**Kick-off: lower limb rehabilitation exoskeleton trainer**

Small rehabilitation clinics and teaching gait laboratories want to start walking practice early, with one therapist instead of three. We will build them powered leg braces on a wheeled frame that also holds and lifts the patient. The therapist steers from behind or beside.

**Patients:** 1.50 to 1.90 m tall, up to 100 kg, hips 350 to 410 mm broad.

**Movement**
- Hips flex 95° and extend 15°; knees flex 100°. Both reach 150°/s.
- Toes must not catch in the swing.
- The patient is picked up from a high stool, hip joint 720 mm above the floor, and raised until the feet hang clear, within 30 s.
- In walking, the machine carries up to half the heaviest patient's weight and follows the hips' rise and fall of about 15 mm.

**Loads**
- Patient support: 1,000 N, even if it all comes on one fixing, and 500 N forwards on an upper fixing.
- One foot: 1,000 N.
- Each hand support: 500 N downwards.

**Frame:** it rolls straight through a door 900 mm wide and 2,000 mm high, and weighs under 120 kg without the patient.

**Power:** 48 V battery, one hour at 400 W.

**Safety:** stops within reach behind the patient and behind the machine. Loss of power must neither drop the patient nor leave them hanging.

**Use:** indoors on hard floors, several patients a day, wiped down between them. The buyer's technician has hand tools and perhaps a drill press.

We expect 60 a year. It is a middle-priced product: cost matters, but not ahead of safety.

We are a small maker of medical and laboratory equipment. We have general machining, sheet, tube, welding, printing and assembly in house, and regular suppliers for castings, forgings, extrusions, mouldings, textiles, electronics and coating.

---

**Holding a person up without a gantry**

The patient hangs, stands or walks, and the frame must carry all three. The worst case is 1,000 N at the hip with both feet in the air.

An overhead hoist is the obvious answer. But a 1.90 m patient plus 0.3 m of sling needs 2.2 m, and the door is 2.0 m. Two columns beside the hips also fail. Hips of 410 mm, drives standing out 76 mm a side and two 135 mm columns make 832 mm, which leaves 34 mm a side for hands in a 900 mm door. So I put one column behind the patient, with a cantilever forward to the pelvis.

The hip axis lies 54 mm behind the front wheels' axles, so weight hung at the hip cannot tip the machine forwards. The base is welded S235 box tube. The patient puts about 470 N on each front wheel, 628 mm ahead of the cross member: 295 N m on about 7,000 mm³ of side rail, or roughly 42 MPa. The cross member takes the column's moment as twist, so it is a closed 120 × 80 × 2.5 mm tube.

The hip is 690 mm ahead of the column's guide seats. That gives 690 N m on guide blocks 234 mm apart, about 1.5 kN on each of four, and size 20 blocks are rated above 15 kN. The cantilever is two 5 mm steel blades passing through 8 mm slots in the column's front. A single wide arm would need a slot that takes a hand. Each blade is weakest where the handrails' arm is let into it and 82 mm of its height is left: the patient's 217 N m give about 39 MPa there.

**Lifting, and letting the hips bob**

The lift carries the patient and about 490 N of moving machine, 1,490 N in all. A bought 3 kN actuator with a self-locking screw does this at 20 mm/s. Its 465 mm stroke puts the hip between 645 and 1,110 mm.

It cannot also follow the gait: 15 mm in half a second is 30 mm/s, with a reversal at every step. So the carriage rests on a coil spring of 12 N/mm with 45 mm of travel. The spring is preloaded to 530 N, just above the empty carriage, and reaches 1,080 N at the lower stop. That supports 4 to 60 kg of the patient. The price is uneven support: 15 mm of bob changes it by about 180 N. The actuator only pushes, so on the way down no more than the weight it carries can bear on a foot. The load pin under the actuator ends the descent when only the machine's 490 N is left on it, but by then a foot can bear the patient's whole 1,000 N. So the descent also stops at the first touch, when the pin bears 100 N less than with the patient hanging, until the therapist has looked and presses again.

**Four equal joints**

A patient's leg of 16 kg at 0.4 m and a machine leg of 8 kg at 0.5 m give 102 N m when held out level. At 25° in a stride this is 43 N m.

I consider a linear actuator across each joint. Over the hip's 110° its lever falls to 57 % at the ends, where the drive must still work. I choose a flat 100:1 strain wave reducer on the axis, 47 N m rated and 91 N m peak, with a 220 W frameless motor. At 178°/s the motor turns about 2,970 rpm, and 47 N m takes 146 W. The reducer's crossed roller bearing carries the joint. A weight on the tread tilts it with about 100 N m, which the supplier must confirm. There is no joint brake, because the column holds the patient.

Links must suit thighs and shanks of about 370 to 465 mm. A 26 × 12 mm bar in 7075 slides in a milled 7075 sleeve, and a sprung 5 mm pin locks it every 10 mm. The foot's load acts 77 mm inside the shank bar. With 1,000 N on the ball of the foot, bending both ways comes to about 250 MPa at the sleeve's mouth, half the yield. I estimate a similar figure at the sleeve's neck, which must be load-tested.

The ankle is passive. Two preloaded springs hold the foot 8° toe-up until 5 N m pulls it down or 2.3 N m pushes it up, which lifts the toe in the swing without a third motor.

A left and right hand spindle moves both hip arms together, from 320 to 460 mm apart. It stays where the handwheel leaves it.

**Hands, and getting in**

Each handrail is 28 × 2.5 mm S355 tube. With 500 N at the middle of the grip it sees about 145 MPa at its hub, and the arm behind it up to about 240 MPa when both rails are swung open. A flexed thigh would meet the grip, so each rail swings out on a post. Two pins locate it shut or open, and a knob clamps it. Hall switches let the hip pass 60° only when the rail is locked open.

**Making sixty**

- The column is our own aluminium extrusion, about 70 m a year. The profile brings the lips, solid corners for the end screws and a cable groove. Only the guide seats and one rail's shoulder are milled.
- Most flat steel and sheet parts are laser-cut, and bent where needed. Tubes are sawn, and some are bent.
- The carriage plate is faced after welding, because welding would pull the guide seats out of line.
- Hip arms, sleeves and bars are milled from plate.
- One link shell fits thigh and shank, left and right. That makes 240 a year of one shape, so I mould it in PC-ABS with 2.5 mm walls and 2° of draft. Its cable ports open to the rim, so a lead goes in with its plug on.
- The back shell, hip arm covers and joint caps are printed in PA12.

I buy the castors, guides, actuator, reducers, motors, servo drives, battery, buckles and safety parts.

**Power and stops**

The battery lies low, in a box at the column's foot. Five leads climb in an energy chain inside the column, pass the slot between guards on one blade, and reach the back unit. An 8 mm lead loops to each hip drive and on to the knee, clamped before each drive. A bow behind the hip arm gives slack for the widest setting.

One stop button is on the back unit and one is behind the column. Both open two channels, and either of two contactors cuts all five drives. The lift's screw then holds, and a crank parked on the column winds the patient down.

**Assembly and service**

Base first, then column and actuator, then carriage, front sheet, battery box and pelvis. Each leg is built on the bench and bolted to its hip arm through the output disc. Four screws free a shell; the thigh cuff has holes for reaching them. The pads come off hook and loop tape.

**Check against the brief**

- Patient size: hips met, 320 to 460 mm against 350 to 410. Links are 370 to 490 and 350 to 470 mm. That suits average limbs, but leaves 5 mm or less at the shortest thigh and the longest shank, so the bars' lengths must be checked against measured patients before release.
- Joint range: met, hip 108° and 21° against 95° and 15°, knee 112° against 100°. Full hip flexion needs the rail open and the knee bent at least as far, and full extension a straight knee. A bent knee would then drive the foot into the column or battery box, and on a long leg it does so even with the thigh upright. So the computer lets the knee flex no further than 42° plus twice the hip's flexion, with extension counted as minus, and holds back either joint to keep to it. That gives 0° at full extension, 42° with the thigh upright, and 100° from 29° of hip flexion. On the longest leg the heel then stays within about 455 mm behind the hip axis; the low bar, the nearest part, lies 497 mm behind it.
- Joint speed: met by rating, 178°/s against 150°/s.
- Toe clearance: to be tested on patients.
- Pick-up: met, from 645 mm against 720 mm; the full stroke takes 23 s of the 30 s allowed. An ordinary wheelchair seat is too low.
- Feet clear: to be tested. The tallest patient, hanging with straight knees and the spring on its lower stop, has about 10 mm under the heel, before frame and harness give. That may use it all up, so the drives hold hips and knees 25° bent while the patient hangs, which lifts the soles by 465 × (1 − cos 25°), about 44 mm. They straighten the legs again before the lift goes down, and the first touch stops them too.
- Weight support: to be tested. With 15 mm of bob the average can reach about 50 kg before the lower stop, with nothing to spare, and it is uneven as above. That stays open: a softer spring with more travel has to be worked out.
- Support fixings: a forward pull of 500 N gives about 80 MPa in the anchor bar. The 1,000 N case is to be pull-tested.
- Foot, 1,000 N: the sliding bars meet it by calculation; the rest of the leg is to be tested.
- Hand supports: the tubes hold by calculation, at about 240 MPa against a yield of 355; hubs, knobs and welds are to be tested.
- Door: met, 820 mm over the knobs and under 1.7 m high. The rear castors must trail, since their pedals sweep wider when turned sideways.
- Mass: estimated at 90 kg, and it may pass 100. To be weighed.
- Run time: 480 Wh at 400 W is 1.2 h nominal. To be tested.
- Stops and lowering without power: provided; fault cases to be tested.
- Wiping down: painted, anodised and plastic surfaces; webbing and pads to be tested.
- Steering: loop handles on both sides of the column, and swivel castors behind; to be tried on hard floors with a patient.
- Technician's tools: hexagon keys free shells, cuffs and legs. The lift's coil spring needs a press, which the buyer may not have, so a safe way to compress it with hand tools has to be worked out.
- Price: not costed.

The hip drive remains an open point. It carries a leg through a stride, but cannot hold one out straight and level: that takes 102 N m against a 91 N m peak. Rather than let it fall, the computer lets the thigh rise past 25° only as far as the knee is bent, so that from there on the shank never reaches ahead of upright. The hip then carries 10 kg of thigh at 0.2 m, the patient's 6 kg of shank and foot at 0.465 m, and about 2.8 kg m of machine leg. That is 75 N m with the thigh level, and 32 N m in the bent-knee hang. The 47 N m rating covers a lasting hold up to 38°, so a hanging patient's thigh is lowered to that after 2 s. The buyer is still to be asked whether patients must raise a straight leg further than 25°; that would take a stronger reducer and motor at the hip.

**Proving the four controls**

The stop at first touch, the two knee limits and the bent-knee hang are settings for the computer, worked out but not yet in the model, and not yet run. The first three are to be proved with a weighted dummy before release, and the bent-knee hang before the feet-clear test.

design.py (build123d, millimetres) builds the pieces and their assembly, and ends with product, the parts list, where each made piece names the folder of its shop programs. Its other words: bodies: what moves as one, the first standing still; joins: how the copies of a body hold; joints: a tree, each at 0 in the pose drawn; stops: copies that meet at the end of a range; couples: gears, screws, belts and cables; followers: pushed along until they touch; rolls: how it runs on the floor; springs: their two ends; cables: drawn only; order: each copy with the way it comes from, and how far; show: about six seconds of the product at work; along: threaded on before the wire is fixed; slings: cloth or cord fast to two bodies; carries: the load of its use; yearly: how many are made in a year; spec: the ratings, loads, sizes and flows of such a product; drives: what moves each axis; tools: tool points with their payload. Part 1 of 6:

FILE: design.py
"""Lower limb rehabilitation trainer: a two-leg powered exoskeleton on a wheeled frame with a lifting column.

The patient faces -x, so that the left side is -y. In the leg links X runs down the link and Z points outward.
"""

import functools
import math

from build123d import *


LEFT, RIGHT = SIDES = (-1, 1)

HIP_X, HIP_Z, HIP_Y = 108, 985, 195  # HIP_Y: the inner face of the hip arms
THIGH, SHANK = 400, 400
HIP_FLEXION = {LEFT: 34, RIGHT: 2}
KNEE_FLEXION = {LEFT: 39, RIGHT: 0}
ANKLE_REST = 8  # the heel spring's preload holds the toe up
LIFT_OUT = 340

# Ranges
HIP_RANGE, KNEE_RANGE, ANKLE_RANGE = (-21, 108), (-2, 112), (-25, 15)
THIGH_LEAST, SHANK_LEAST, LINK_TRAVEL = 370, 350, 120
WIDTH_TRAVEL, LIFT_STROKE, FLOAT = 35, 465, 45  # FLOAT: the carriage's sprung travel below the lift's rod

# Base
BASE_TOP, BASE_LENGTH, TRACK = 210, 975, 735
RAIL_W, RAIL_H, RAIL_WALL, RAIL_R = 75, 45, 2, 5
CAP_T = 3
CROSS_X, CROSS_W, CROSS_H, CROSS_WALL, CROSS_R, CROSS_HALF = 742, 120, 80, 2.5, 6, 367
FOOT_SLEEVE_D, FOOT_SLEEVE_COLLAR, VENT_D = 16, 22, 4
WHEEL_D, FRONT_CASTOR_X, REAR_CASTOR_X, TRAIL = 125, 54, 925, 35
PAD_L, PAD_W, PAD_T, CASTOR_PLATE_T = 104, 72, 8, 3
PAD_HOOK_D, PAD_HOOK_L = 4, 10  # the base hangs by these holes while it is coated
CASTOR_HOLES = [(x, y) for x in (-40, 40) for y in (-25, 25)]
BOSS_D, BOSS_H, BOSS_COLLAR_D, BOSS_COLLAR_T = 20, RAIL_H - RAIL_WALL, 30, 4  # the boss reaches the rail's upper wall
POST_X, POST_H, FLANGE_L, FLANGE_T, FLANGE_PITCH = 291, 104, 130, 6, 104
RIVET_NUT_D, RIVET_NUT_H = 11, 15
LOW_X, LOW_Z, LOW_W, LOW_H, LOW_WALL, LOW_R, LOW_FRONT_X = 615, 87, 20, 50, 2, 60, 258
LOW_BOLTS = [(s * 150, z) for s in SIDES for z in (-13, 13)]
CRUSH_D = 7
GRAB_Y, GRAB_SPAN, GRAB_H, GRAB_D, GRAB_R = 232, 110, 50, 14, 22
UNDER_RAIL = BASE_TOP - RAIL_H
RAIL_Y = TRACK / 2
POST_Y = RAIL_Y + (RAIL_W - RAIL_H) / 2
LOW_Y = POST_Y - RAIL_H / 2 - LOW_W / 2

# Column, from the middle of the lower front edge of its profile
COLUMN_X, FOOT_T, COLUMN_D, COLUMN_W, COLUMN_H, COLUMN_R = 677, 8, 133, 158, 1160, 3
COLUMN_WALL, COLUMN_BACK, COLUMN_LIP, COLUMN_MOUTH, COLUMN_GROOVE = 5, 12, 14, 116, 66
SHOULDER_W, SHOULDER_H = 4, 1.5  # the left rail lies against this rib
COLUMN_PORTS = [(x, s * y) for s in SIDES for x, y in ((7, 68), (127, 68), (127, 45))]
CAP_PORTS = [p for p in COLUMN_PORTS if abs(p[1]) > 50]
FOOT_W = 204
REAR_OVERHANG = 3  # foot and cap stand out behind the column, so that the rear screws' countersinks have a whole rim
FOOT_BOLTS = [(CROSS_X - COLUMN_X + x, y) for x in (-45, 45) for y in (-90, 90)]
FRONT_T, FRONT_FLANGE, SLOT_Y, SLOT_W, SLOT_TOP = 2, 14, 40, 8, 967
FRONT_ROWS, FRONT_Y = (290, 580, 870), 65
BAR_FROM, BAR_TO, BAR_W, BAR_T = 180, 1140, 15, 12
TOP_T, TOP_OVERHANG = 6, 17
LABEL_W, LABEL_H, LABEL_T, LABEL_DROP, LABEL_Y = 256, 64, 3, 16, 55
LOOP_X, LOOP_Z, LOOP_SPAN, LOOP_Y, LOOP_REACH, LOOP_RISE = 68, 705, 830, 200, 270, 63
LOOP_D, LOOP_WALL, LOOP_R, LOOP_SCREW, LOOP_COLLAR = 32, 1.5, 55, 14, 4
PLUG_L, PLUG_SEAT = 40, 8
HOOK_AT, HOOK_PITCH = (62, 520), 38
HANDSET_AT, HANDSET_PITCH, HANDSET_TILT, HANDSET_PLATE_T = (62, 940), 50, 8, 4
PANEL_W, PANEL_H, PANEL_T, PANEL_TILT, PANEL_X = 230, 160, 14, 17, 141
BRACKET_T, BRACKET_W, BRACKET_FOOT, BRACKET_LEG = 3, 100, 60, 78
TOP_LEAD_X = PANEL_X - 35
BRACKET_SCREWS = [(PANEL_X - x, y) for x in (48, 24) for y in (-30, 30)]
PANEL_SCREWS = [(s, y) for s in (26, 66) for y in (-37.5, 37.5)]
STOP_HOLE, REAR_STOP_Z, REAR_LEAD_Z, REAR_LEAD_D = 22.3, 1050, 660, 14
BOX_LEAD_Z, BOX_LEAD_D = 136, 26
CRANK_Z, CRANK_D, CRANK_HOLE, CRANK_PARK, CRANK_MAGNET_H = 93, 6, 14, 240, 4  # for lowering by hand

# Lift
GUIDE_W, GUIDE_H, GUIDE_PITCH, GUIDE_Y, GUIDE_Z, GUIDE_L = 20, 17.5, 60, 45, 242, 840  # size 20 profile rail
BLOCK_L, BLOCK_W, BLOCK_H, BLOCK_GAP, BLOCK_THREAD, WASHER_T = 77.5, 44, 30, 4.6, 6, 1  # HGH20CA
BLOCK_HOLES = [(a, b) for a in (-18, 18) for b in (-16, 16)]
ACTUATOR_X, ACTUATOR_SHUT, EYE_W, EYE_D, LIFT_PIN_D = 48, 636, 27, 30, 12
LUG_T, LUG_W, LUG_EYE, LUG_GAP = 8, 36, 35, 28
HANGER_D, HANGER_BORE, HANGER_HEAD_BORE, HANGER_HEAD, HANGER_TOP, HANGER_SEAT_T = 48, 44, 41, 40, 14, 5
FLOAT_D, FLOAT_WIRE, FLOAT_COILS, FLOAT_FREE, FLOAT_L = 67, 6.5, 6.5, 160, 117  # 12 N/mm: 530 N hold up the empty carriage, and 1080 N take it to its lower stop
FLOAT_BUSH_D, FLOAT_FLANGE, FLOAT_COLLAR_D, FLOAT_COLLAR_H, SHELF_T, SHELF_W, SHELF_DROP = 53, 3, 58, 12, 10, 72, 22
GUIDE_X = COLUMN_D - COLUMN_BACK
CHAIN_W, CHAIN_T, CHAIN_WALL, CHAIN_R, CHAIN_PITCH, CHAIN_FOOT, CHAIN_THREAD = 26, 12, 1.5, 25, 20, 3.5, 6
CHAIN_Y, CHAIN_FIXED_Z, CHAIN_MOVING_Z, CHAIN_END, CHAIN_SPARE = -59, 607, 115, 25, 15  # heights on the column and on the carriage
LEAD_D, LIFT_LEAD_D = 4.5, 3  # four of the trunk's leads, and the fifth, which feeds the lift's motor

# Battery box, from the middle of its lower rear edge
BOX_Z, BOX_W, BOX_H, BOX_D, BOX_T = 112, 336, 266, 50, 2
BOX_POSTS, BOX_TAB_W = (20, 200), 30
BOX_SCREWS = [(s * FRONT_Y, z) for s in SIDES for z in (195, 250)]
STRIP_SCREWS = [(s * 24, 250) for s in SIDES]  # they hold the lower end of the strip between the column's slots
BATTERY_W, BATTERY_H, BATTERY_T, BATTERY_Z = 284, 150, 26, 108
BATTERY_SCREWS = [(s * 150, BATTERY_Z + z) for s in SIDES for z in (-55, 55)]
CONTROL_Y, CONTROL_Z, CONTROL_PITCH = 122, 222, 68
SWITCH_Z, JACK_Z, SWITCH_Y = 236, 205, -120

# Carriage, from the middle of the lower rear edge of its plate
CARRIAGE_Z, PLATE_T, PLATE_W, PLATE_H = 852, 8, 134, 364
BLOCK_ROWS = (46, 280)
NOSE_X, NOSE_T, BOOM_W, BOOM_H, BOOM_END, COVER_T = -410, 8, 126, 154, -97, 2
NOSE_SEAM, NOSE_COVER_T, NOSE_SCREW_Y = 88, 3, 24
BLADE_T, BLADE_INSET, BLADE_HEEL = 5, 10, 240
TRUNK_Z, TRUNK_WAY = 77, 22  # the trunk passes the column's slot inside the blade, between two guards
GUARD_X, GUARD_L, GUARD_H, GUARD_T, GUARD_PITCH = -92, 36, 44, 0.5, (24, 34)
TIE_T, TIE_H, TIE_XS, TOP_TIE_X, TIE_SCREW_Y, TIE_END_Z = 10, 22, (-402, -133, -106), -160, 46, 14
DOCK_L, DOCK_X = 44, -378
DOCK_YS = (-54, -20, 20, 54)
NOSE_LEAD, PLUG_WAY = (10, 44), 20  # PLUG_WAY: a hole that an XT60 plug passes
YOKE_T, YOKE_L, YOKE_W, YOKE_H, YOKE_PIN_X, YOKE_PIN_Y, YOKE_SEAT = 18, 52, 146, 66, -419, 36, 10
YOKE_BOLTS = [(y, z) for y in (-53, 53) for z in (104, 132)]
COUPLER_Y, COUPLER_Z = -30, 143
ARM_X, ARM_Z, ARM_D, ARM_WALL, ARM_R, ARM_ANGLE, ARM_SEAT = -226, 108, 32, 3, 64, 30, 10
PIVOT_X, PIVOT_Y, PIVOT_D, PIVOT_ABOVE, PIVOT_BELOW, SPIGOT_D = -550, 380, 50, 22, 25, 24  # the posts stand wide enough to leave finger room beside the broadest hips
HUB_H, HUB_SEAT, TOE_IN, HUB_PLAY, POST_CAP_T = 58, 14, 11.5, 0.2, 3
SWING_PIN_R, SWING_PIN_D, SWING_PIN_L, SWING_PIN_OUT, HUB_LIFT, KNOB_STUD = 18.5, 8, 30, 12, 8, 50
HUB_LID, HUB_SPRING_D, HUB_SPRING_WIRE, HUB_SPRING_COILS, HUB_SPRING_FREE, HUB_SPRING_L = 4, 15, 1.8, 7, 46, 27
SENSOR_D, SENSOR_L, SENSOR_WAY, SENSOR_WAY_Y, SENSOR_WAY_Z, MAGNET_D = 5, 20, 9, 10.5, -26, 5
SENSOR_SCREW_Z = -16
HANDRAIL_Z, HANDRAIL_D, HANDRAIL_WALL, HANDRAIL_R, HANDRAIL_L = 30, 28, 2.5, 56, 334
GRIP_L, GRIP_BEND, GRIP_TILT, GRIP_D, GRIP_FROM = 250, 80, 22, 34, 50
TETHER_X, TETHER_W, TETHER_DROP, TETHER_HEM, WEBBING_T = 272, 50, 152, 28, 2
SWING = 2 * (ARM_ANGLE + TOE_IN)
CARRIAGE_X = COLUMN_X + GUIDE_X - BLOCK_H
TOP_PIN_Z = BASE_TOP + FOOT_T + LUG_EYE + ACTUATOR_SHUT + LIFT_OUT - CARRIAGE_Z
FLOAT_SEAT = SHELF_DROP + SHELF_T + FLOAT_FLANGE + FLOAT_L  # from the rod's pin down to the float spring's seat

# Pelvis, from the middle of the lower front edge of its beam
BEAM_X, BEAM_D, BEAM_H, BEAM_HALF = 330, 68, 108, 154
BEAM_FLOOR, BEAM_ROOF, BEAM_POCKET, END_T = 10, 88, 52, 8
END_SCREWS = [(10, 98), (58, 98), (60, 14), (60, 56)]
WIDTH_GUIDE_ZS, WIDTH_GUIDE_L, WIDTH_GUIDE_W, SLIDER_Y = (28, 70), 300, 15, 80  # two size 15 profile rails
WIDTH_BLOCK_L, WIDTH_BLOCK_W, WIDTH_BLOCK_H, WIDTH_BLOCK_GAP, WIDTH_BLOCK_THREAD = 61.4, 34, 28, 4.3, 5  # HGH15CA
WIDTH_BLOCK_HOLES = [(a, b) for a in (-13, 13) for b in (-13, 13)]
LIFT_RAIL, WIDTH_RAIL = (GUIDE_W, GUIDE_H, 5, 8.5), (WIDTH_GUIDE_W, WIDTH_GUIDE_W, 4, 5.3)  # width, height, screw, depth of its counterbore
SPINDLE_X, SPINDLE_Z, SPINDLE_D, SPINDLE_PITCH, JOURNAL_D = 12, 70, 12, 2, 10
NUT_D, NUT_L, BUSH_COLLAR = 18, 28, 2
HANDWHEEL_D, HANDWHEEL_Y, HANDWHEEL_HUB = 80, 272, 22
SLIDER_T, SLIDER_FRONT, SLIDER_SEAT, SLIDER_INNER, SLIDER_FROM, SLIDER_TO = 24, -26, -11.5, 55, 11, 87
SLIDER_BOLTS, SLIDER_PINS = (22, 48, 74), (35, 61)
BACK_T, BACK_W, BACK_TOP, BACK_NECK_W = 8, 200, 512, 170
BACK_BOLTS = [(y, 98) for y in (-84, -30, 30, 84)]
TONGUE_BOLTS = [(y, 5) for y in (-10, 10)]
RIB_T, RIB_Y, RIB_ROOT, RIB_TIP, RIB_TOP, RIB_TOE, RIB_BOLT_X = 10, 72, 46, 22, 375, 22, 52
RIB_SCREWS, RIB_LEAD = (155, 215, 275, 360), (25, 130)
UNIT_H, UNIT_D, UNIT_WALL, UNIT_SEAT, UNIT_STOP = 290, 62, 3, 6, (28, -50)
UNIT_SCREWS = [(y, BEAM_H + z) for y in (-86, 86) for z in (50, 245)]
POWER_W, POWER_H, POWER_Z, POWER_LIFT, BOARD_T = 130, 90, 180, 8, 1.6
POWER_HOLES = [(x, y) for x in (-60, 60) for y in (-40, 40)]
POWER_PLUGS = {"battery": (0, -35), "lift": (-21, -37), "lift motor": (9.5, 14), "left leg": (-38, -29), "right leg": (38, -29), "feed": (14, -35), "return": (-14, -5), "link": (4, 38),
               "relay": (-50, 38), "left channel": (-40, 38), "left coil": (-30, 38), "right coil": (14.5, 38), "right channel": (24, 38), "computer": (42, 38), "resistor": (-26, 11), "thermostat": (-57, 9)}
RESISTOR_X, RESISTOR_H, RESISTOR_PITCH, COMPUTER_Z, RELAY_PITCH = 24, 16, 62, 315, 108  # the resistor's heat goes into the beam; the computer bridges the safety relay
CONTACTOR_Y, CONTACTOR_Z, CONTACTOR_PITCH, RESET_AT, RESET_D = 29, 249, 46, (28, 50), 16
UNIT_LEAD_X, UNIT_LEAD_Z, UNIT_TRUNK_Z = 30, 123, 130
BELT_T, BELT_Y, BELT_FRONT, PAD_FOAM, PAD_TOP = 4, 150, -300, 25, 540
STRAP_Y, STRAP_W, SEAT_W, SEAT_BUCKLE_Z, SEAT_FOAM, PAD_LOW = 56, 40, 60, 32, 8, 110
LUMBAR_W, LUMBAR_H, LUMBAR_Z, LUMBAR_LAYERS = 146, 140, 185, 3  # layers are taken out until the patient's hip lies on the axis
BAND_FROM, BAND_TO, BAND_LOW, BAND_HIGH = 34, -170, 76, 122
BINDING_W, BINDING_T = 12, 1
CLAMP_W, CLAMP_L, CLAMP_T, ANCHOR_PITCH, BELT_Z, BELT_GRIP = 24, 90, 2, 72, 256, 3  # spacers keep the belt squeezed to BELT_GRIP
ANCHOR_W, ANCHOR_T, ANCHOR_R, ANCHOR_L, ANCHOR_LIFT, SPACER_D, SEAT_Z, STRAP_Z = 20, 5, 2.4, 86, 6, 10, 226, 372
SEAT_SCREWS, BELT_SCREWS, STRAP_SCREWS = ([(s * STRAP_Y + e * ANCHOR_PITCH / 2, z) for s in SIDES for e in SIDES] for z in (SEAT_Z, BELT_Z, STRAP_Z))
BEAM_Z = CARRIAGE_Z + BOOM_H + COVER_T

# Joint drive
PLATE = 12  # the thickness of hip arms and link bars
DISC_D, PILOT_D, PILOT_H, RIM_GAP = 116, 20, 3, 1.5
STOP_R, STOP_W, TONGUE_W, TONGUE_ARC, STOP_MARGIN = 48, 8.6, 7.6, 5, 0.5
JOINT_CAP_H, CAP_SCREW_R = 5, 36
REDUCER_D, REDUCER_SPIGOT, REDUCER_BORE, REDUCER_TOP, RATIO = 90, 74, 66, 38, 100  # flat strain wave gear
CASE_PCD, OUTPUT_PCD, CASE_SCREWS = 82, 54, 8
GENERATOR_D, GENERATOR_Z, GENERATOR_H, GENERATOR_BORE, GENERATOR_FLAT = 58, 26, 8, 10, 4.4
MOTOR_PLATE_T, CAN_FLANGE, CAN_D, CAN_TOP, CAN_LID = 4, 3, 73, 66, 6
STATOR_D, STATOR_BORE, STATOR_Z, STATOR_H = 68, 42, 46, 9
WINDING_D, WINDING_BORE, WINDING_ZS, MOTOR_LEAD_D, MOTOR_LEAD_WAY, MOTOR_LEAD_Z = 62, 44, (42.5, 59.5), 4.5, 4.8, 58.5
ROTOR_D, ROTOR_BORE, ROTOR_Z, ROTOR_H = 41, 30, 45, 11
BEARING_BORE, BEARING_D, BEARING_W, BEARING_ZS = 12, 21, 5, (37, 60)  # 6801
BEARING_SEAT, BEARING_JOURNAL, WAVE_H = BEARING_D + 0.02, BEARING_BORE + 0.005, 0.8  # G7 and k5
SHAFT_BORE, SHAFT_SHOULDER, MAGNET_H, ROD_D, ROD_Z, ROD_L = 6.5, 14, 2, 5, 16, 50
ENCODER_W, ENCODER_R, ENCODER_PITCH, ENCODER_LIFT = 46, 8, 38, 4
CODE_DISC_D, CHIP_H, AIR_GAP = 30, 0.9, 0.4
SERVO_X, SERVO_L, SERVO_W, SERVO_H, SERVO_PITCH = 82, 64, 51, 17, 56
CAN_Z = REDUCER_TOP + MOTOR_PLATE_T
MAGNET_Z, SHAFT_TOP = CAN_TOP + ENCODER_LIFT - CHIP_H - AIR_GAP - MAGNET_H, ROD_Z + ROD_L + MAGNET_H

# Link sleeve and shell
SLEEVE_W, SLEEVE_TOP, SLEEVE_END, HEAD_D, HEAD_Z, BAR_PLAY = 50, 21, 290, 97, 13, 0.1
HEAD_TOP, HEAD_BLEND, NECK_END, NECK_ROOT_R = 24, 12, 124, 2  # head and neck stand higher than the sleeve: they carry the foot's load past the output disc
CHANNEL_X, COLLAR_W, COLLAR_L, LOCK_X = 65, 62, 17, 281
LOCK_PIN_D, LOCK_IN, LOCK_STROKE, LOCK_THREAD, LOCK_HEX = 5, 5, 6, 8, 4  # a sprung index plunger
LINK_BAR_W, LINK_BAR_X, POINTER_X, POINTER_D = 26, 70, 128, 6
LID_T, LID_Y, LID_XS, SHELL_XS, CUFF_X, CUFF_PITCH = 4, 19, (72, 266), (132, 246), 190, 50
SHELL_WALL, SHELL_END, SHELL_FACE, SHELL_DRAFT, SHELL_BOSS, SHELL_BLENDS = 2.5, 272, 47, 2, 7.5, (10, 5)
SHELL_CORNER_R, SHUT_OFF = 1.3, 4  # inside the end wall, and the lean of the sleeve's way out, where the mould's halves meet
SHELL_ROWS = [(8, 46, 49), (45, 47, 49), (100, 44, SHELL_FACE), (160, 41, SHELL_FACE), (220, 38, SHELL_FACE), (SHELL_END, 35, SHELL_FACE)]  # x, half width, top
DOME_TAIL = 60
DOME_ROWS = [(HEAD_Z, 53, 39), (24, 52.4, 38.2), (35, 51.7, 37), (46, 50.5, 35.3), (57, 48, 33), (66, 43.6, 29), (72.5, 36.5, 22.6), (76, 27, 14)]  # z, radius at the joint and at the tail
DOME_ROOM = [(HEAD_Z, 50.5, 36.5), (24, 49.9, 35.7), (35, 49.2, 34.5), (46, 48, 32.8), (56, 45.7, 30.6), (64.5, 41.6, 27), (70.5, 35, 21.2), (73.5, 26.5, 13.5)]
PORT_X, PORT_Y, PORT_Z, PORT_D, PORT_W, PORT_TOP, PORT_R = 97, 49, 29, 11, 36, 45, 9
FLOOR_FROM, FLOOR_TO, LEAD_EYE_X, LEAD_EYE_L, LEAD_EYE_H, LEAD_EYE_WALL = 36, 262, 190, 30, 14, 1.2
LEG_LEAD_D, LEAD_CLAMP_L, LEAD_CLAMP_W, LEAD_CLAMP_H, LEAD_CLAMP_PITCH = 8, 24, 8, 14, 17
PORT_CLAMP_Y, KNEE_CLAMP_X, ARM_CLAMP = 36, 119, (136, 58)
SCALE_W, SCALE_L, SCALE_T, TICK_PITCH = 7, 126, 1.5, 10
LENS_X, LENS_R, LENS_W, LENS_SWEEP = 52, 32, 3, 25
DOME_STUD_X, DOME_STUD_D = 66, 8

# Hip arm and its cover, from the hip axis: (behind, above)
ARM_CROWN = [(-54, 77), (-65, 88), (6, 146), (63, 141), (160, 131), (194, 112)]
ARM_COVER_LOW, ARM_COVER_H, ARM_COVER_WALL = 70, 33, 3
ARM_COVER_SCREWS = [(-25, 92), (40, 122), (182, 88)]
ARM_LEAD, ARM_LEAD_D = (154, 104), 30
ARM_BOLT_X = BEAM_X + SLIDER_FRONT + SLIDER_T / 2 - HIP_X

# Cuffs: length, reach behind and before the link, depth inward, corner radius behind and before
CUFFS = {"thigh": (160, 95, 135, 152, 60, 60), "calf": (100, 75, 118, 132, 32, 38)}
CUFF_SHIFT = {"thigh": 0, "calf": 15}  # fore and aft in slots, until the patient's knee lies on the axis
CUFF_T, CUFF_FOAM, CUFF_STRAP_W, SHIN_GUARD = 3, 10, 50, 105
CUFF_LAP, RIVET_D, RIVET_PITCH, CUFF_CLAMP_W, CUFF_WASHER_T = 34, 4, 26, 18, 0.8
SHIN_STRAP_Z, SHIN_STRAP_W = 82, 25

# Ankle and foot, from the ankle axis: X down, Y behind on the left leg
ANKLE_PIN_D, ANKLE_EYE_R, ANKLE_R, FORK_GAP, FORK_W, FORK_FLOOR = 16, 14, 24, 14.2, 37, 15
ANKLE_JOURNALS, ANKLE_BUSH_L, ANKLE_BUSH_WALL = (15, 18), 12, 1  # inner and outer: flanged plain bearings to ISO 3547
ANKLE_GROOVE_D, ANKLE_CLIP_D, ANKLE_CLIP_T, ANKLE_CLIP_GAP, ANKLE_PIN_OUT = 12, 23, 1.3, 0.3, 4  # a DIN 6799 clip on the pin's inner end
EAR_R, EAR_TIP, HOOK_Y, SPRING_Y, SPRING_D, SPRING_COILS = 12, 37.5, 31, 24, 20, 10
PLUNGER_D, PLUNGER_NOSE, PLUNGER_FLANGE, WELL_D = 8, 18, 4, 20.5
ANKLE_SPRINGS = {"Heel spring": (2.8, 73), "Toe spring": (2.5, 69)}  # wire and free length: 5 and 2.3 N m of preload
ANKLE_H, ANKLE_W = 78, 76
ANKLE_SCREWS = [(y, z) for y in (-10, 10) for z in (-5, 17)]
FLUTE_DEPTH, TAB_FLARE = 5, 14
TREAD_T, SOLE_T, TREAD_W, TREAD_INSET = 10, 16, 120, 11
HEEL, BALL, TOE_L, TOE_RISE, TOE_R = 85, -128, 100, 25, 180
CRADLE_WALL, CRADLE_FLOOR, CRADLE_HALF, CRADLE_FRONT, CRADLE_H, HEEL_CUP_H = 4, 3, 58, -42, 30, 80
CRADLE_SCREWS = [(y, -TREAD_INSET - z) for y in (-24, 48) for z in (30, TREAD_W - 30)]
FOOT_STRAPS = {"Instep strap": (-66, 44, 110), "Toe strap": (-114, 30, 70)}  # place, width, height
FOOT_STRAP_T, LADDER_W, RATCHET_L, RATCHET_BASE = 3, 20, 40, 2
STIRRUP_T, STIRRUP_W, STIRRUP_H, STIRRUP_PITCH, STRAP_SCREW_H, STRAP_WASHER_T = 2, 24, 30, 80, 19, 1.2

# Fasteners
PITCH = {3: 0.5, 4: 0.7, 5: 0.8, 6: 1, 8: 1.25, 12: 1.75}
TAP_DRILL = {3: 2.5, 4: 3.3, 5: 4.2, 6: 5, 8: 6.8, 12: 10.2}
CLEARANCE = {3: 3.4, 4: 4.5, 5: 5.5, 6: 6.6, 8: 9}
CAP_HEAD = {3: 5.5, 4: 7, 5: 8.5, 6: 10, 8: 13}
BUTTON_HEAD = {3: 5.7, 4: 7.6, 5: 9.5, 6: 10.5, 8: 14}
SUNK_HEAD, LEAD_IN = 2.24, 0.5
CLINCH_HOLE, CLINCH_BODY, STANDOFF_D = {4: 5.4, 5: 6.4}, {4: 7.9, 5: 8.7}, 7.1
LOOM_AXIS, LOOM_BORE = 9, 14  # cable clips

X, Y, Z = Vector(1, 0, 0), Vector(0, 1, 0), Vector(0, 0, 1)
ON_BASE = (Align.CENTER, Align.CENTER, Align.MIN)
CUT = Mode.SUBTRACT


# ---------------------------------------------------------------- features


def polar(radius, degrees):
    return Vector(radius * math.cos(math.radians(degrees)), radius * math.sin(math.radians(degrees)))


def bolt_circle(diameter, z, count=CASE_SCREWS):
    return [polar(diameter / 2, (k + 0.5) * 360 / count) + z * Z for k in range(count)]


def facing(point, way):
    return Plane(point, z_dir=way).location


def block(x0, x1, y0, y1, z0, z1, mode=Mode.ADD):
    with Locations(((x0 + x1) / 2, (y0 + y1) / 2, (z0 + z1) / 2)):
        Box(abs(x1 - x0), abs(y1 - y0), abs(z1 - z0), mode=mode)


def pegs(points, way, d, length, mode=Mode.ADD):
    with Locations(*[facing(p, way) for p in points]):
        Cylinder(d / 2, length, align=ON_BASE, mode=mode)


def holes(points, way, d, depth):
    pegs(points, way, d, depth, CUT)


def tapped(points, way, size, depth):
    """Blind threads, drilled two pitches deeper."""
    holes(points, way, size, depth)
    holes(points, way, TAP_DRILL[size], depth + 2 * PITCH[size])


def reamed(points, way, d, depth, both=False):
    """H7 holes with a lead-in at the mouth, or at both ends."""
    holes(points, way, d, depth)
    mouths = [facing(p, way) for p in points] + [facing(Vector(p) + way * depth, -way) for p in points if both]
    with Locations(*mouths):
        Cone(d / 2 + LEAD_IN, d / 2, LEAD_IN, align=ON_BASE, mode=CUT)


def countersunk(points, way, size, depth):
    holes(points, way, CLEARANCE[size], depth)
    head = SUNK_HEAD * size / 2
    with Locations(*[facing(p, way) for p in points]):
        Cone(head, size / 2, head - size / 2, align=ON_BASE, mode=CUT)


def outline(points, radius=0):
    """A closed outline with rounded corners; a third number in a point is its own radius."""
    with BuildSketch(mode=Mode.PRIVATE) as sketch:
        with BuildLine():
            Polyline(*[p[:2] for p in points], close=True)
        make_face()
        for p in points:
            if r := (p[2] if len(p) > 2 else radius):
                fillet(sketch.vertices().sort_by_distance((*p[:2], 0))[0], r)
    return sketch.sketch


def rounded(x0, x1, y0, y1, radius):
    return outline([(x0, y0), (x1, y0), (x1, y1), (x0, y1)], radius)


def raise_up(sketch, start, end, plane=Plane.XY, mode=Mode.ADD):
    extrude(plane.offset(start) * sketch, end - start, dir=plane.z_dir, mode=mode)


def turned(profile, plane=Plane.XY, mode=Mode.ADD):
    """Revolves the points (diameter, z) about the plane's normal."""
    section = Plane(plane.origin, x_dir=plane.x_dir, z_dir=-plane.y_dir) * outline([(p[0] / 2, *p[1:]) for p in profile])
    revolve(section, Axis(plane.origin, plane.z_dir), mode=mode)


def box_section(w, h, wall, radius):
    with BuildSketch(mode=Mode.PRIVATE) as sketch:
        RectangleRounded(w, h, radius)
        RectangleRounded(w - 2 * wall, h - 2 * wall, radius - wall, mode=CUT)
    return sketch.sketch


def pipe(path, radius, d, wall=0):
    with BuildLine(mode=Mode.PRIVATE) as line:
        FilletPolyline(*path, radius=radius)
    with BuildSketch(Plane(path[0], z_dir=Vector(path[1]) - Vector(path[0])), mode=Mode.PRIVATE) as section:
        Circle(d / 2)
        if wall:
            Circle(d / 2 - wall, mode=CUT)
    sweep(section.sketch, line.wire())


class Strip:
    """Sheet of thickness t, bent along a path in the plane's XY. radius is that of the middle of the sheet; span is its
    extent along the plane's normal. Both are one for all, or a list: radius by corner, span by point."""

    def __init__(self, path, radius, t, span, plane=Plane.XY):
        self.t, self.plane = t, plane
        self.spans = span if isinstance(span, list) else [span] * len(path)
        path = [Vector(p) for p in path]
        radii = radius if isinstance(radius, list) else [radius] * (len(path) - 2)
        self.bends, ends = [], [path[0]]
        for a, b, c, r in zip(path, path[1:], path[2:], radii):
            before, after = (b - a).normalized(), (c - b).normalized()
            angle = math.atan2(before.cross(after).Z, before.dot(after))
            back = r * math.tan(abs(angle) / 2)
            ends += [b - before * back, b + after * back]
            self.bends.append((ends[-2] + Z.cross(before) * math.copysign(r, angle), r, math.degrees(angle)))
        ends.append(path[-1])
        self.flats = list(zip(ends[::2], ends[1::2]))

    def face(self, k):
        """The middle plane of flat k: x along the path, y along the span."""
        a, b = self.flats[k]
        return Plane(self.plane.location * Plane(a, x_dir=b - a, z_dir=(b - a).cross(Z)).location)

    def form(self):
        for k, (a, b) in enumerate(self.flats):
            (low, high), (low2, high2), length = self.spans[k], self.spans[k + 1], (b - a).length
            raise_up(outline([(0, low), (length, low2), (length, high2), (0, high)]), -self.t / 2, self.t / 2, self.face(k))
            if k < len(self.bends):
                centre, _, angle = self.bends[k]
                across = self.plane.location * Plane(b, x_dir=Z.cross(b - a), z_dir=b - a).location
                axis = Axis(self.plane.from_local_coords(centre), self.plane.z_dir * math.copysign(1, angle))
                revolve(across * rounded(-self.t / 2, self.t / 2, low2, high2, 0), axis, abs(angle))

    def corners(self, part, end):
        """The two edges across the thickness at the start (0) or the end (-1)."""
        spots = [self.plane.from_local_coords(self.flats[end][end] + Z * z) for z in self.spans[end]]
        return [min(part.edges(), key=lambda e: (e.center() - spot).length) for spot in spots]


def arc_band(radius, width, start, end):
    with BuildSketch(mode=Mode.PRIVATE) as sketch:
        with BuildLine(mode=Mode.PRIVATE) as line:
            CenterArc((0, 0), radius, start, end - start)
        SlotArc(line.edge(), width)
    return sketch.sketch


# ---------------------------------------------------------------- base


def make_side_rail():
    with BuildPart() as part:
        raise_up(box_section(RAIL_W, RAIL_H, RAIL_WALL, RAIL_R), CAP_T, BASE_LENGTH - CAP_T, Plane.YZ)
        holes([(POST_X + s * FLANGE_PITCH / 2, 0, -RAIL_H / 2) for s in SIDES], Z, RIVET_NUT_D, RAIL_WALL)
        holes([(FRONT_CASTOR_X + x, y, -RAIL_H / 2) for x, y in CASTOR_HOLES], Z, CLEARANCE[8], RAIL_WALL)
        holes([(REAR_CASTOR_X, 0, -RAIL_H / 2)], Z, BOSS_D + 0.2, RAIL_WALL)
    return part.part


def make_rail_cap():
    with BuildPart() as part:
        with BuildSketch():
            RectangleRounded(RAIL_W, RAIL_H, RAIL_R)
        extrude(amount=CAP_T)
    return part.part


def make_cross_member():
    with BuildPart() as part:
        raise_up(box_section(CROSS_W, CROSS_H, CROSS_WALL, CROSS_R), -CROSS_HALF, CROSS_HALF, Plane.XZ)
        for s in SIDES:
            block(-CROSS_W, CROSS_W, s * (RAIL_Y - RAIL_W / 2), s * RAIL_Y, CROSS_H / 2 - RAIL_H, CROSS_H, CUT)
        holes([(x + COLUMN_X - CROSS_X, y, CROSS_H / 2) for x, y in FOOT_BOLTS], -Z, FOOT_SLEEVE_D + 0.2, CROSS_H)
        holes([(0, 0, -CROSS_H / 2)], Z, VENT_D, CROSS_WALL)
    return part.part


def make_cross_cap():
    with BuildPart() as part:
        low = RAIL_H - CROSS_H
        raise_up(outline([(-CROSS_W / 2, 0), (-CROSS_W / 2, low, CROSS_R), (CROSS_W / 2, low, CROSS_R), (CROSS_W / 2, 0)]), 0, CAP_T)
    return part.part


def make_castor_pad():
    with BuildPart() as part:
        with BuildSketch():
            RectangleRounded(PAD_L, PAD_W, 4)
        extrude(amount=PAD_T)
        holes(CASTOR_HOLES, Z, 8, PAD_T)
        for s in SIDES:
            holes([(0, s * PAD_W / 2, PAD_T / 2)], -s * Y, PAD_HOOK_D, PAD_HOOK_L)
            with Locations(facing((0, s * (PAD_W / 2 - PAD_HOOK_L), PAD_T / 2), -s * Y)):  # the drill's point
                Cone(PAD_HOOK_D / 2, 0.2, 0.27 * PAD_HOOK_D, align=ON_BASE, mode=CUT)
    return part.part


def collared(d, height, collar_d):
    turned([(0, -BOSS_COLLAR_T), (collar_d, -BOSS_COLLAR_T), (collar_d, 0), (d, 0), (d, height - 1), (d - 2, height), (0, height)])


def make_castor_boss():
    with BuildPart() as part:
        collared(BOSS_D, BOSS_H, BOSS_COLLAR_D)
        tapped([(0, 0, -BOSS_COLLAR_T)], Z, 12, 20)
    return part.part


def make_foot_sleeve():
    # it leads the pull of a foot bolt into both walls of the cross member
    with BuildPart() as part:
        collared(FOOT_SLEEVE_D, CROSS_H, FOOT_SLEEVE_COLLAR)
        tapped([(0, 0, CROSS_H)], -Z, 8, 16)
    return part.part


def make_drop_post():
    with BuildPart() as part:
        raise_up(box_section(RAIL_W, RAIL_H, RAIL_WALL, RAIL_R), 0, POST_H)
        holes([(-RAIL_W / 2, 0, z) for z in (12, 46)], X, 7, RAIL_WALL)
    return part.part


def make_post_flange():
    with BuildPart() as part:
        with BuildSketch():
            RectangleRounded(FLANGE_L, RAIL_W, 4)
        extrude(amount=FLANGE_T)
        holes([(s * FLANGE_PITCH / 2, 0) for s in SIDES], Z, CLEARANCE[8], FLANGE_T)
    return part.part


LOW_PATH = [(LOW_FRONT_X - LOW_X, -LOW_Y, 0), (0, -LOW_Y, 0), (0, LOW_Y, 0), (LOW_FRONT_X - LOW_X, LOW_Y, 0)]


def make_low_bar():
    with BuildPart() as part:
        with BuildLine() as line:
            FilletPolyline(*LOW_PATH, radius=LOW_R)
        sweep(Plane.YZ.location * Pos(LOW_PATH[0][1], 0, LOW_PATH[0][0]) * box_section(LOW_W, LOW_H, LOW_WALL, 2 * LOW_WALL), line.wire())
        holes([(-LOW_W / 2, y, z) for y, z in LOW_BOLTS], X, CRUSH_D + 0.1, LOW_W)
    return part.part


def make_bar_cap():
    with BuildPart() as part:
        with BuildSketch():
            RectangleRounded(LOW_W, LOW_H, 2 * LOW_WALL)
        extrude(amount=CAP_T)
    return part.part


GRAB_PATH = [(0, -GRAB_SPAN / 2, 0), (0, -GRAB_SPAN / 2, GRAB_H), (0, GRAB_SPAN / 2, GRAB_H), (0, GRAB_SPAN / 2, 0)]


def make_grab_handle():
    with BuildPart() as part:
        pipe(GRAB_PATH, GRAB_R, GRAB_D)
    return part.part


# ---------------------------------------------------------------- column


def guide_holes(length):
    count = length // GUIDE_PITCH
    return [(k - (count - 1) / 2) * GUIDE_PITCH for k in range(count)]


GUIDE_SCREWS = [(GUIDE_X, s * GUIDE_Y, GUIDE_Z + GUIDE_L / 2 + z) for s in SIDES for z in guide_holes(GUIDE_L)]
FRONT_SCREWS = [(s * FRONT_Y, z) for s in SIDES for z in FRONT_ROWS]
BOX_ON_COLUMN, STRIP_NUTS = ([(y, z + BOX_Z - BASE_TOP - FOOT_T) for y, z in spots] for spots in (BOX_SCREWS, STRIP_SCREWS))
LOOP_ENDS = [(LOOP_X, s * COLUMN_W / 2, LOOP_Z + e * LOOP_SPAN / 2) for s in SIDES for e in SIDES]
HOOK_SCREWS = [(HOOK_AT[0] + s * HOOK_PITCH / 2, -COLUMN_W / 2, HOOK_AT[1]) for s in SIDES]
HANDSET_SCREWS = [(HANDSET_AT[0], -COLUMN_W / 2, HANDSET_AT[1] + s * HANDSET_PITCH / 2) for s in SIDES]
CHAIN_FIXED_SCREWS, CHAIN_MOVING_SCREWS = ([(y, z + CHAIN_END / 2 + s * 7) for s in SIDES] for y, z in ((CHAIN_Y - 7, CHAIN_FIXED_Z), (CHAIN_Y, CHAIN_MOVING_Z)))


def column_section(stock=0):
    """stock: what the extrusion has on the rails' seats and on the shoulder, to be milled off."""
    out, inner, edge, rib = COLUMN_W / 2, COLUMN_W / 2 - COLUMN_WALL, GUIDE_Y + GUIDE_W / 2, GUIDE_X - SHOULDER_H
    wall = [(COLUMN_D, out, COLUMN_R), (0, out, COLUMN_R), (0, COLUMN_MOUTH / 2, 1), (COLUMN_LIP, COLUMN_MOUTH / 2, 1), (COLUMN_LIP, inner, 2), (GUIDE_X, inner, 2)]
    groove = [(GUIDE_X - stock, COLUMN_GROOVE / 2, 0), (GUIDE_X + COLUMN_BACK / 2, COLUMN_GROOVE / 2, 2)]
    seat = [(GUIDE_X, edge - stock, 0), (GUIDE_X - stock, edge - stock, 0)] if stock else []
    shoulder = [(GUIDE_X, edge + SHOULDER_W, 0), (rib, edge + SHOULDER_W, 0), (rib, edge - stock, 0), (GUIDE_X - stock, edge - stock, 0)]
    return outline(wall + seat + groove + [(x, -y, r) for x, y, r in reversed(wall + shoulder + groove)])


def make_column():
    with BuildPart() as part:
        raise_up(column_section(), 0, COLUMN_H)
        tapped(COLUMN_PORTS, Z, 6, 20)
        tapped([(x, y, COLUMN_H) for x, y in CAP_PORTS], -Z, 6, 13)
        holes(GUIDE_SCREWS, X, 5, COLUMN_BACK)
        holes([(0, y, z) for y, z in FRONT_SCREWS + BOX_ON_COLUMN], X, 4, COLUMN_LIP)
        for x, y, z in LOOP_ENDS:
            holes([(x, y, z)], -math.copysign(1, y) * Y, RIVET_NUT_D, COLUMN_WALL)
        holes(HOOK_SCREWS + HANDSET_SCREWS, Y, 4, COLUMN_WALL)
        holes([(COLUMN_D, 0, REAR_STOP_Z)], -X, STOP_HOLE, COLUMN_BACK)
        holes([(COLUMN_D, 0, REAR_LEAD_Z)], -X, REAR_LEAD_D, COLUMN_BACK)
        holes([(COLUMN_D, 0, CRANK_Z)], -X, CRANK_HOLE, COLUMN_BACK)
        countersunk([(0, y, z) for y, z in CHAIN_FIXED_SCREWS], X, 4, COLUMN_LIP)
    return part.part


def make_column_foot():
    with BuildPart() as part:
        raise_up(rounded(0, COLUMN_D + REAR_OVERHANG, -FOOT_W / 2, FOOT_W / 2, 4), -FOOT_T, 0)
        countersunk([(x, y, -FOOT_T) for x, y in COLUMN_PORTS], Z, 6, FOOT_T)
        holes(FOOT_BOLTS, -Z, CLEARANCE[8], FOOT_T)
    return part.part


def make_lug():
    with BuildPart() as part:
        with BuildSketch():
            Circle(LUG_W / 2)
            Rectangle(LUG_W, LUG_EYE, align=(Align.CENTER, Align.MAX))
            Circle(LIFT_PIN_D / 2, mode=CUT)
        extrude(amount=LUG_T / 2, both=True)
    return part.part


def clevis_pin(d, grip, groove, clip):
    """A headed pin from z = 0 down, with the groove of a DIN 6799 clip beyond its grip."""
    shank, low = d - 0.04, -grip - clip - 0.05
    with BuildPart() as part:
        turned([(0, 3), (d + 4, 3), (d + 5, 2.5), (d + 5, 0), (shank, 0), (shank, -grip), (groove, -grip), (groove, low),
                (shank, low), (shank, low - 2), (shank - 2, low - 3), (0, low - 3)])
    return part.part


LOAD_PIN_GRIP, LIFT_PIN_GRIP = LUG_GAP + 2 * LUG_T + 0.3, HANGER_D + 0.3


def make_lift_pin(grip=LIFT_PIN_GRIP):
    return clevis_pin(LIFT_PIN_D, grip, 9, 1.1)


COLLAR_SCREW_Z = FLOAT_COLLAR_H / 2 - SHELF_DROP


def make_float_hanger():
    """It hangs from the rod's pin at z = 0, round the actuator, and carries the float spring on its foot."""
    foot, head = -FLOAT_SEAT - HANGER_SEAT_T, HANGER_TOP - HANGER_HEAD
    with BuildPart() as part:
        turned([(HANGER_BORE + 2, foot), (FLOAT_D, foot), (FLOAT_D, -FLOAT_SEAT), (HANGER_D, -FLOAT_SEAT), (HANGER_D, HANGER_TOP - 1), (HANGER_D - 2, HANGER_TOP), (HANGER_HEAD_BORE, HANGER_TOP),
                (HANGER_HEAD_BORE, head), (HANGER_BORE, head - 3), (HANGER_BORE, foot + 2)])
        holes([(-HANGER_D / 2, 0, 0)], X, LIFT_PIN_D, HANGER_D)
        holes([(0, -HANGER_D / 2, COLLAR_SCREW_Z)], Y, 5, HANGER_D)
    return part.part


def make_float_bush():
    """z = 0 lies under the carriage's shelf. It slides on the hanger, centres the spring, and its lower end is the float's stop."""
    bore, top, end = HANGER_D + 0.3, SHELF_T - 0.5, FLOAT - FLOAT_FLANGE - FLOAT_L
    with BuildPart() as part:
        turned([(bore + 1, end), (FLOAT_BUSH_D, end), (FLOAT_BUSH_D, -FLOAT_FLANGE), (FLOAT_D, -FLOAT_FLANGE), (FLOAT_D, 0), (FLOAT_BUSH_D, 0), (FLOAT_BUSH_D, top - 0.5), (FLOAT_BUSH_D - 1, top),
                (bore, top), (bore, end + 0.5)])
    return part.part


def make_float_spring():
    return ring(FLOAT_D, FLOAT_D - 2 * FLOAT_WIRE, 0, FLOAT_L)


def make_float_collar():
    """Screwed to the hanger, it keeps the spring's preload and is the float's upper stop."""
    with BuildPart() as part:
        add(ring(FLOAT_COLLAR_D, HANGER_D + 0.4, -SHELF_DROP, FLOAT_COLLAR_H - SHELF_DROP))
        holes([(0, -FLOAT_COLLAR_D / 2, COLLAR_SCREW_Z)], Y, CLEARANCE[5], FLOAT_COLLAR_D)
    return part.part


FRONT_SIDE = COLUMN_W / 2 + 0.3 + FRONT_T / 2
COLUMN_FRONT = Strip([(FRONT_FLANGE, -FRONT_SIDE), (-FRONT_T / 2, -FRONT_SIDE), (-FRONT_T / 2, FRONT_SIDE), (FRONT_FLANGE, FRONT_SIDE)], 1.5 * FRONT_T, FRONT_T, (0, COLUMN_H))


def make_column_front():
    with BuildPart() as part:
        COLUMN_FRONT.form()
        for s in SIDES:  # the slots are open below, so that the sheet slides down over the blades
            block(-FRONT_T, 0, s * SLOT_Y - SLOT_W / 2, s * SLOT_Y + SLOT_W / 2, 0, SLOT_TOP, CUT)
        holes([(0, y, z) for y, z in FRONT_SCREWS + BOX_ON_COLUMN + [(0, z) for z in FRONT_ROWS]], -X, CLEARANCE[4], FRONT_T)
        holes([(0, y, z) for y, z in STRIP_NUTS], -X, CLINCH_HOLE[4], FRONT_T)
        holes([(0, 0, BOX_LEAD_Z)], -X, BOX_LEAD_D, FRONT_T)
    return part.part


def make_centre_bar():
    with BuildPart() as part:
        block(0, BAR_T, -BAR_W / 2, BAR_W / 2, BAR_FROM, BAR_TO)
        holes([(0, 0, z) for z in FRONT_ROWS], X, 4, BAR_T)
    return part.part


def make_column_cap():
    with BuildPart() as part:
        raise_up(rounded(-TOP_OVERHANG, COLUMN_D + REAR_OVERHANG, -COLUMN_W / 2 - FRONT_T, COLUMN_W / 2 + FRONT_T, COLUMN_R), 0, TOP_T)
        countersunk([(x, y, TOP_T) for x, y in CAP_PORTS], -Z, 6, TOP_T)
        holes(BRACKET_SCREWS, Z, 4, TOP_T)
        tapped([(-TOP_OVERHANG, s * LABEL_Y, TOP_T / 2) for s in SIDES], X, 3, 8)
        holes([(TOP_LEAD_X, 0, 0)], Z, REAR_LEAD_D, TOP_T)
    return part.part

def make_label_plate():
    with BuildPart() as part:
        raise_up(rounded(-LABEL_W / 2, LABEL_W / 2, -LABEL_DROP, LABEL_H - LABEL_DROP, 2), -LABEL_T, 0)
        holes([(s * LABEL_Y, 0) for s in SIDES], -Z, CLEARANCE[3], LABEL_T)
    return part.part


LOOP_OUT = LOOP_Y - COLUMN_W / 2
LOOP_HALF = [(0, 0, LOOP_SPAN / 2), (0, LOOP_OUT, LOOP_SPAN / 2), (LOOP_REACH, LOOP_OUT, LOOP_SPAN / 2 - LOOP_RISE)]
LOOP_PATH = LOOP_HALF + [(x, y, -z) for x, y, z in reversed(LOOP_HALF)]
LOOP_SCREWS = [(-LOOP_D / 2, LOOP_SCREW, s * LOOP_SPAN / 2) for s in SIDES]


def make_loop_handle():
    with BuildPart() as part:
        pipe(LOOP_PATH, LOOP_R, LOOP_D, LOOP_WALL)
        holes(LOOP_SCREWS, X, CLEARANCE[5], 2 * LOOP_WALL)
    return part.part


def make_handle_plug():
    """It is bolted to the column from outside; the handle slides over it and is held by a cross screw."""
    d, bolt, socket = LOOP_D - 2 * LOOP_WALL - 0.2, CLEARANCE[8], CAP_HEAD[8] + 1
    with BuildPart() as part:
        turned([(bolt, 0), (d, 0), (d, PLUG_L - 1), (d - 2, PLUG_L), (socket, PLUG_L), (socket, PLUG_SEAT), (bolt, PLUG_SEAT)])
        holes([(0, 0, LOOP_SCREW)], -X, 5, d)
    return part.part


PANEL_BRACKET = Strip([(PANEL_X - BRACKET_FOOT, BRACKET_T / 2), (PANEL_X, BRACKET_T / 2), Vector(PANEL_X, BRACKET_T / 2) + polar(BRACKET_LEG, PANEL_TILT - 90)],
                      2 * BRACKET_T, BRACKET_T, (-BRACKET_W / 2, BRACKET_W / 2), Plane.XZ)
PANEL_FACE = Plane((PANEL_X, 0, BRACKET_T / 2), x_dir=Plane.XZ.from_local_coords(polar(1, PANEL_TILT - 90)), z_dir=Plane.XZ.from_local_coords(polar(1, PANEL_TILT))).offset(BRACKET_T / 2)


def make_panel_bracket():
    with BuildPart() as part:
        PANEL_BRACKET.form()
        holes(BRACKET_SCREWS, Z, CLEARANCE[4], BRACKET_T)
        holes([(TOP_LEAD_X, 0, 0)], Z, REAR_LEAD_D, BRACKET_T)
        holes([PANEL_FACE.from_local_coords(p) for p in PANEL_SCREWS], -PANEL_FACE.z_dir, CLEARANCE[4], BRACKET_T)
    return part.part


def make_handset_plate():
    with BuildPart() as part:
        raise_up(rounded(-15, 15, -HANDSET_PITCH / 2 - 12, HANDSET_PITCH / 2 + 12, 6), 0, HANDSET_PLATE_T)
        countersunk([(0, s * HANDSET_PITCH / 2, HANDSET_PLATE_T) for s in SIDES], -Z, 4, HANDSET_PLATE_T)
    return part.part


def make_cable_hook():
    with BuildPart() as part:
        raise_up(rounded(-28, 28, -18, 18, 14), 0, 4)
        side = [(-16, 2), (-24, 34, 20), (0, 66, 16), (42, 72, 2), (42, 64, 2), (8, 54, 12), (-2, 30, 14), (14, 2)]
        raise_up(outline(side), -12, 12, Plane.YZ)
        countersunk([(s * HOOK_PITCH / 2, 0, 4) for s in SIDES], -Z, 4, 4)
    return part.part


# ---------------------------------------------------------------- battery box

BOX_MID = BOX_T / 2
BOX_FRONT = Strip([(0, BOX_MID - BOX_W / 2), (BOX_MID - BOX_D, BOX_MID - BOX_W / 2), (BOX_MID - BOX_D, BOX_W / 2 - BOX_MID), (0, BOX_W / 2 - BOX_MID)], 1.5 * BOX_T, BOX_T, (0, BOX_H))
BOX_BACK = Strip([(BOX_T + 0.3 - BOX_D, BOX_MID), (-BOX_MID, BOX_MID), (-BOX_MID, BOX_H - BOX_MID), (BOX_T + 0.3 - BOX_D, BOX_H - BOX_MID)], 1.5 * BOX_T, BOX_T,
                 (BOX_T + 1 - BOX_W / 2, BOX_W / 2 - BOX_T - 1), Plane.XZ)
BOX_TAB_BOLTS = [(y, z + LOW_Z - BOX_Z) for y, z in LOW_BOLTS]
CONTROL_SCREWS = [(CONTROL_Y + s * CONTROL_PITCH / 2, CONTROL_Z) for s in SIDES]


def make_box_front():
    with BuildPart() as part:
        BOX_FRONT.form()
        for y in {y for y, _ in LOW_BOLTS}:
            block(-BOX_D, BOX_T - BOX_D, y - BOX_TAB_W / 2 + 2, y + BOX_TAB_W / 2 - 2, -LOW_H, 0)
        holes([(-BOX_D, y, z) for y, z in BOX_TAB_BOLTS], X, CLEARANCE[5], BOX_T)
        holes([(-BOX_D, 0, z) for z in BOX_POSTS], X, CLEARANCE[4], BOX_T)
    return part.part


def make_box_back():
    with BuildPart() as part:
        BOX_BACK.form()
        holes([(0, y, z) for y, z in BOX_SCREWS + STRIP_SCREWS], -X, CLEARANCE[4], BOX_T)
        holes([(0, y, z) for y, z in BATTERY_SCREWS + CONTROL_SCREWS], -X, CLINCH_HOLE[4], BOX_T)
        holes([(0, 0, z) for z in BOX_POSTS], -X, STANDOFF_D, BOX_T)
        holes([(0, 0, BOX_LEAD_Z + BASE_TOP + FOOT_T - BOX_Z)], -X, BOX_LEAD_D, BOX_T)
        holes([(0, SWITCH_Y, JACK_Z)], -X, 8.2, BOX_T)
        block(-BOX_T, 0, SWITCH_Y - 9.6, SWITCH_Y + 9.6, SWITCH_Z - 6.45, SWITCH_Z + 6.45, CUT)
    return part.part


# ---------------------------------------------------------------- carriage

BLOCK_SCREWS = [(s * GUIDE_Y + b, row + a) for s in SIDES for row in BLOCK_ROWS for a, b in BLOCK_HOLES]
GUARD_SCREWS = [(a * GUARD_PITCH[0] / 2, b * GUARD_PITCH[1] / 2) for a in SIDES for b in SIDES]
NOSE_SCREWS = [(s * NOSE_SCREW_Y, TIE_H / 2) for s in SIDES]


def make_carriage_plate():
    with BuildPart() as part:
        raise_up(rounded(-PLATE_W / 2, PLATE_W / 2, 0, PLATE_H, 6), -PLATE_T, 0, Plane.YZ)
        raise_up(rounded(-30, 30, 80, 240, 16), -PLATE_T, 0, Plane.YZ, CUT)
        raise_up(rounded(-19, 19, 18, 66, 12), -PLATE_T, 0, Plane.YZ, CUT)
        for s in SIDES:
            raise_up(rounded(s * 38, s * 90, 320, PLATE_H + 20, 12), -PLATE_T, 0, Plane.YZ, CUT)
        holes([(0, y, z) for y, z in BLOCK_SCREWS], -X, CLEARANCE[5], PLATE_T)
        holes([(0, y, z) for y, z in CHAIN_MOVING_SCREWS], -X, CLEARANCE[4], PLATE_T)
    return part.part


def make_float_shelf():
    """It rests on the float spring, whose axis is the origin."""
    with BuildPart() as part:
        front, half = -FLOAT_D / 2, SHELF_W / 2
        raise_up(outline([(LUG_EYE, -half), (LUG_EYE, half), (front, half, -front), (front, -half, -front)]), -SHELF_T, 0)
        holes([(0, 0)], -Z, FLOAT_BUSH_D + 0.4, SHELF_T)
    return part.part
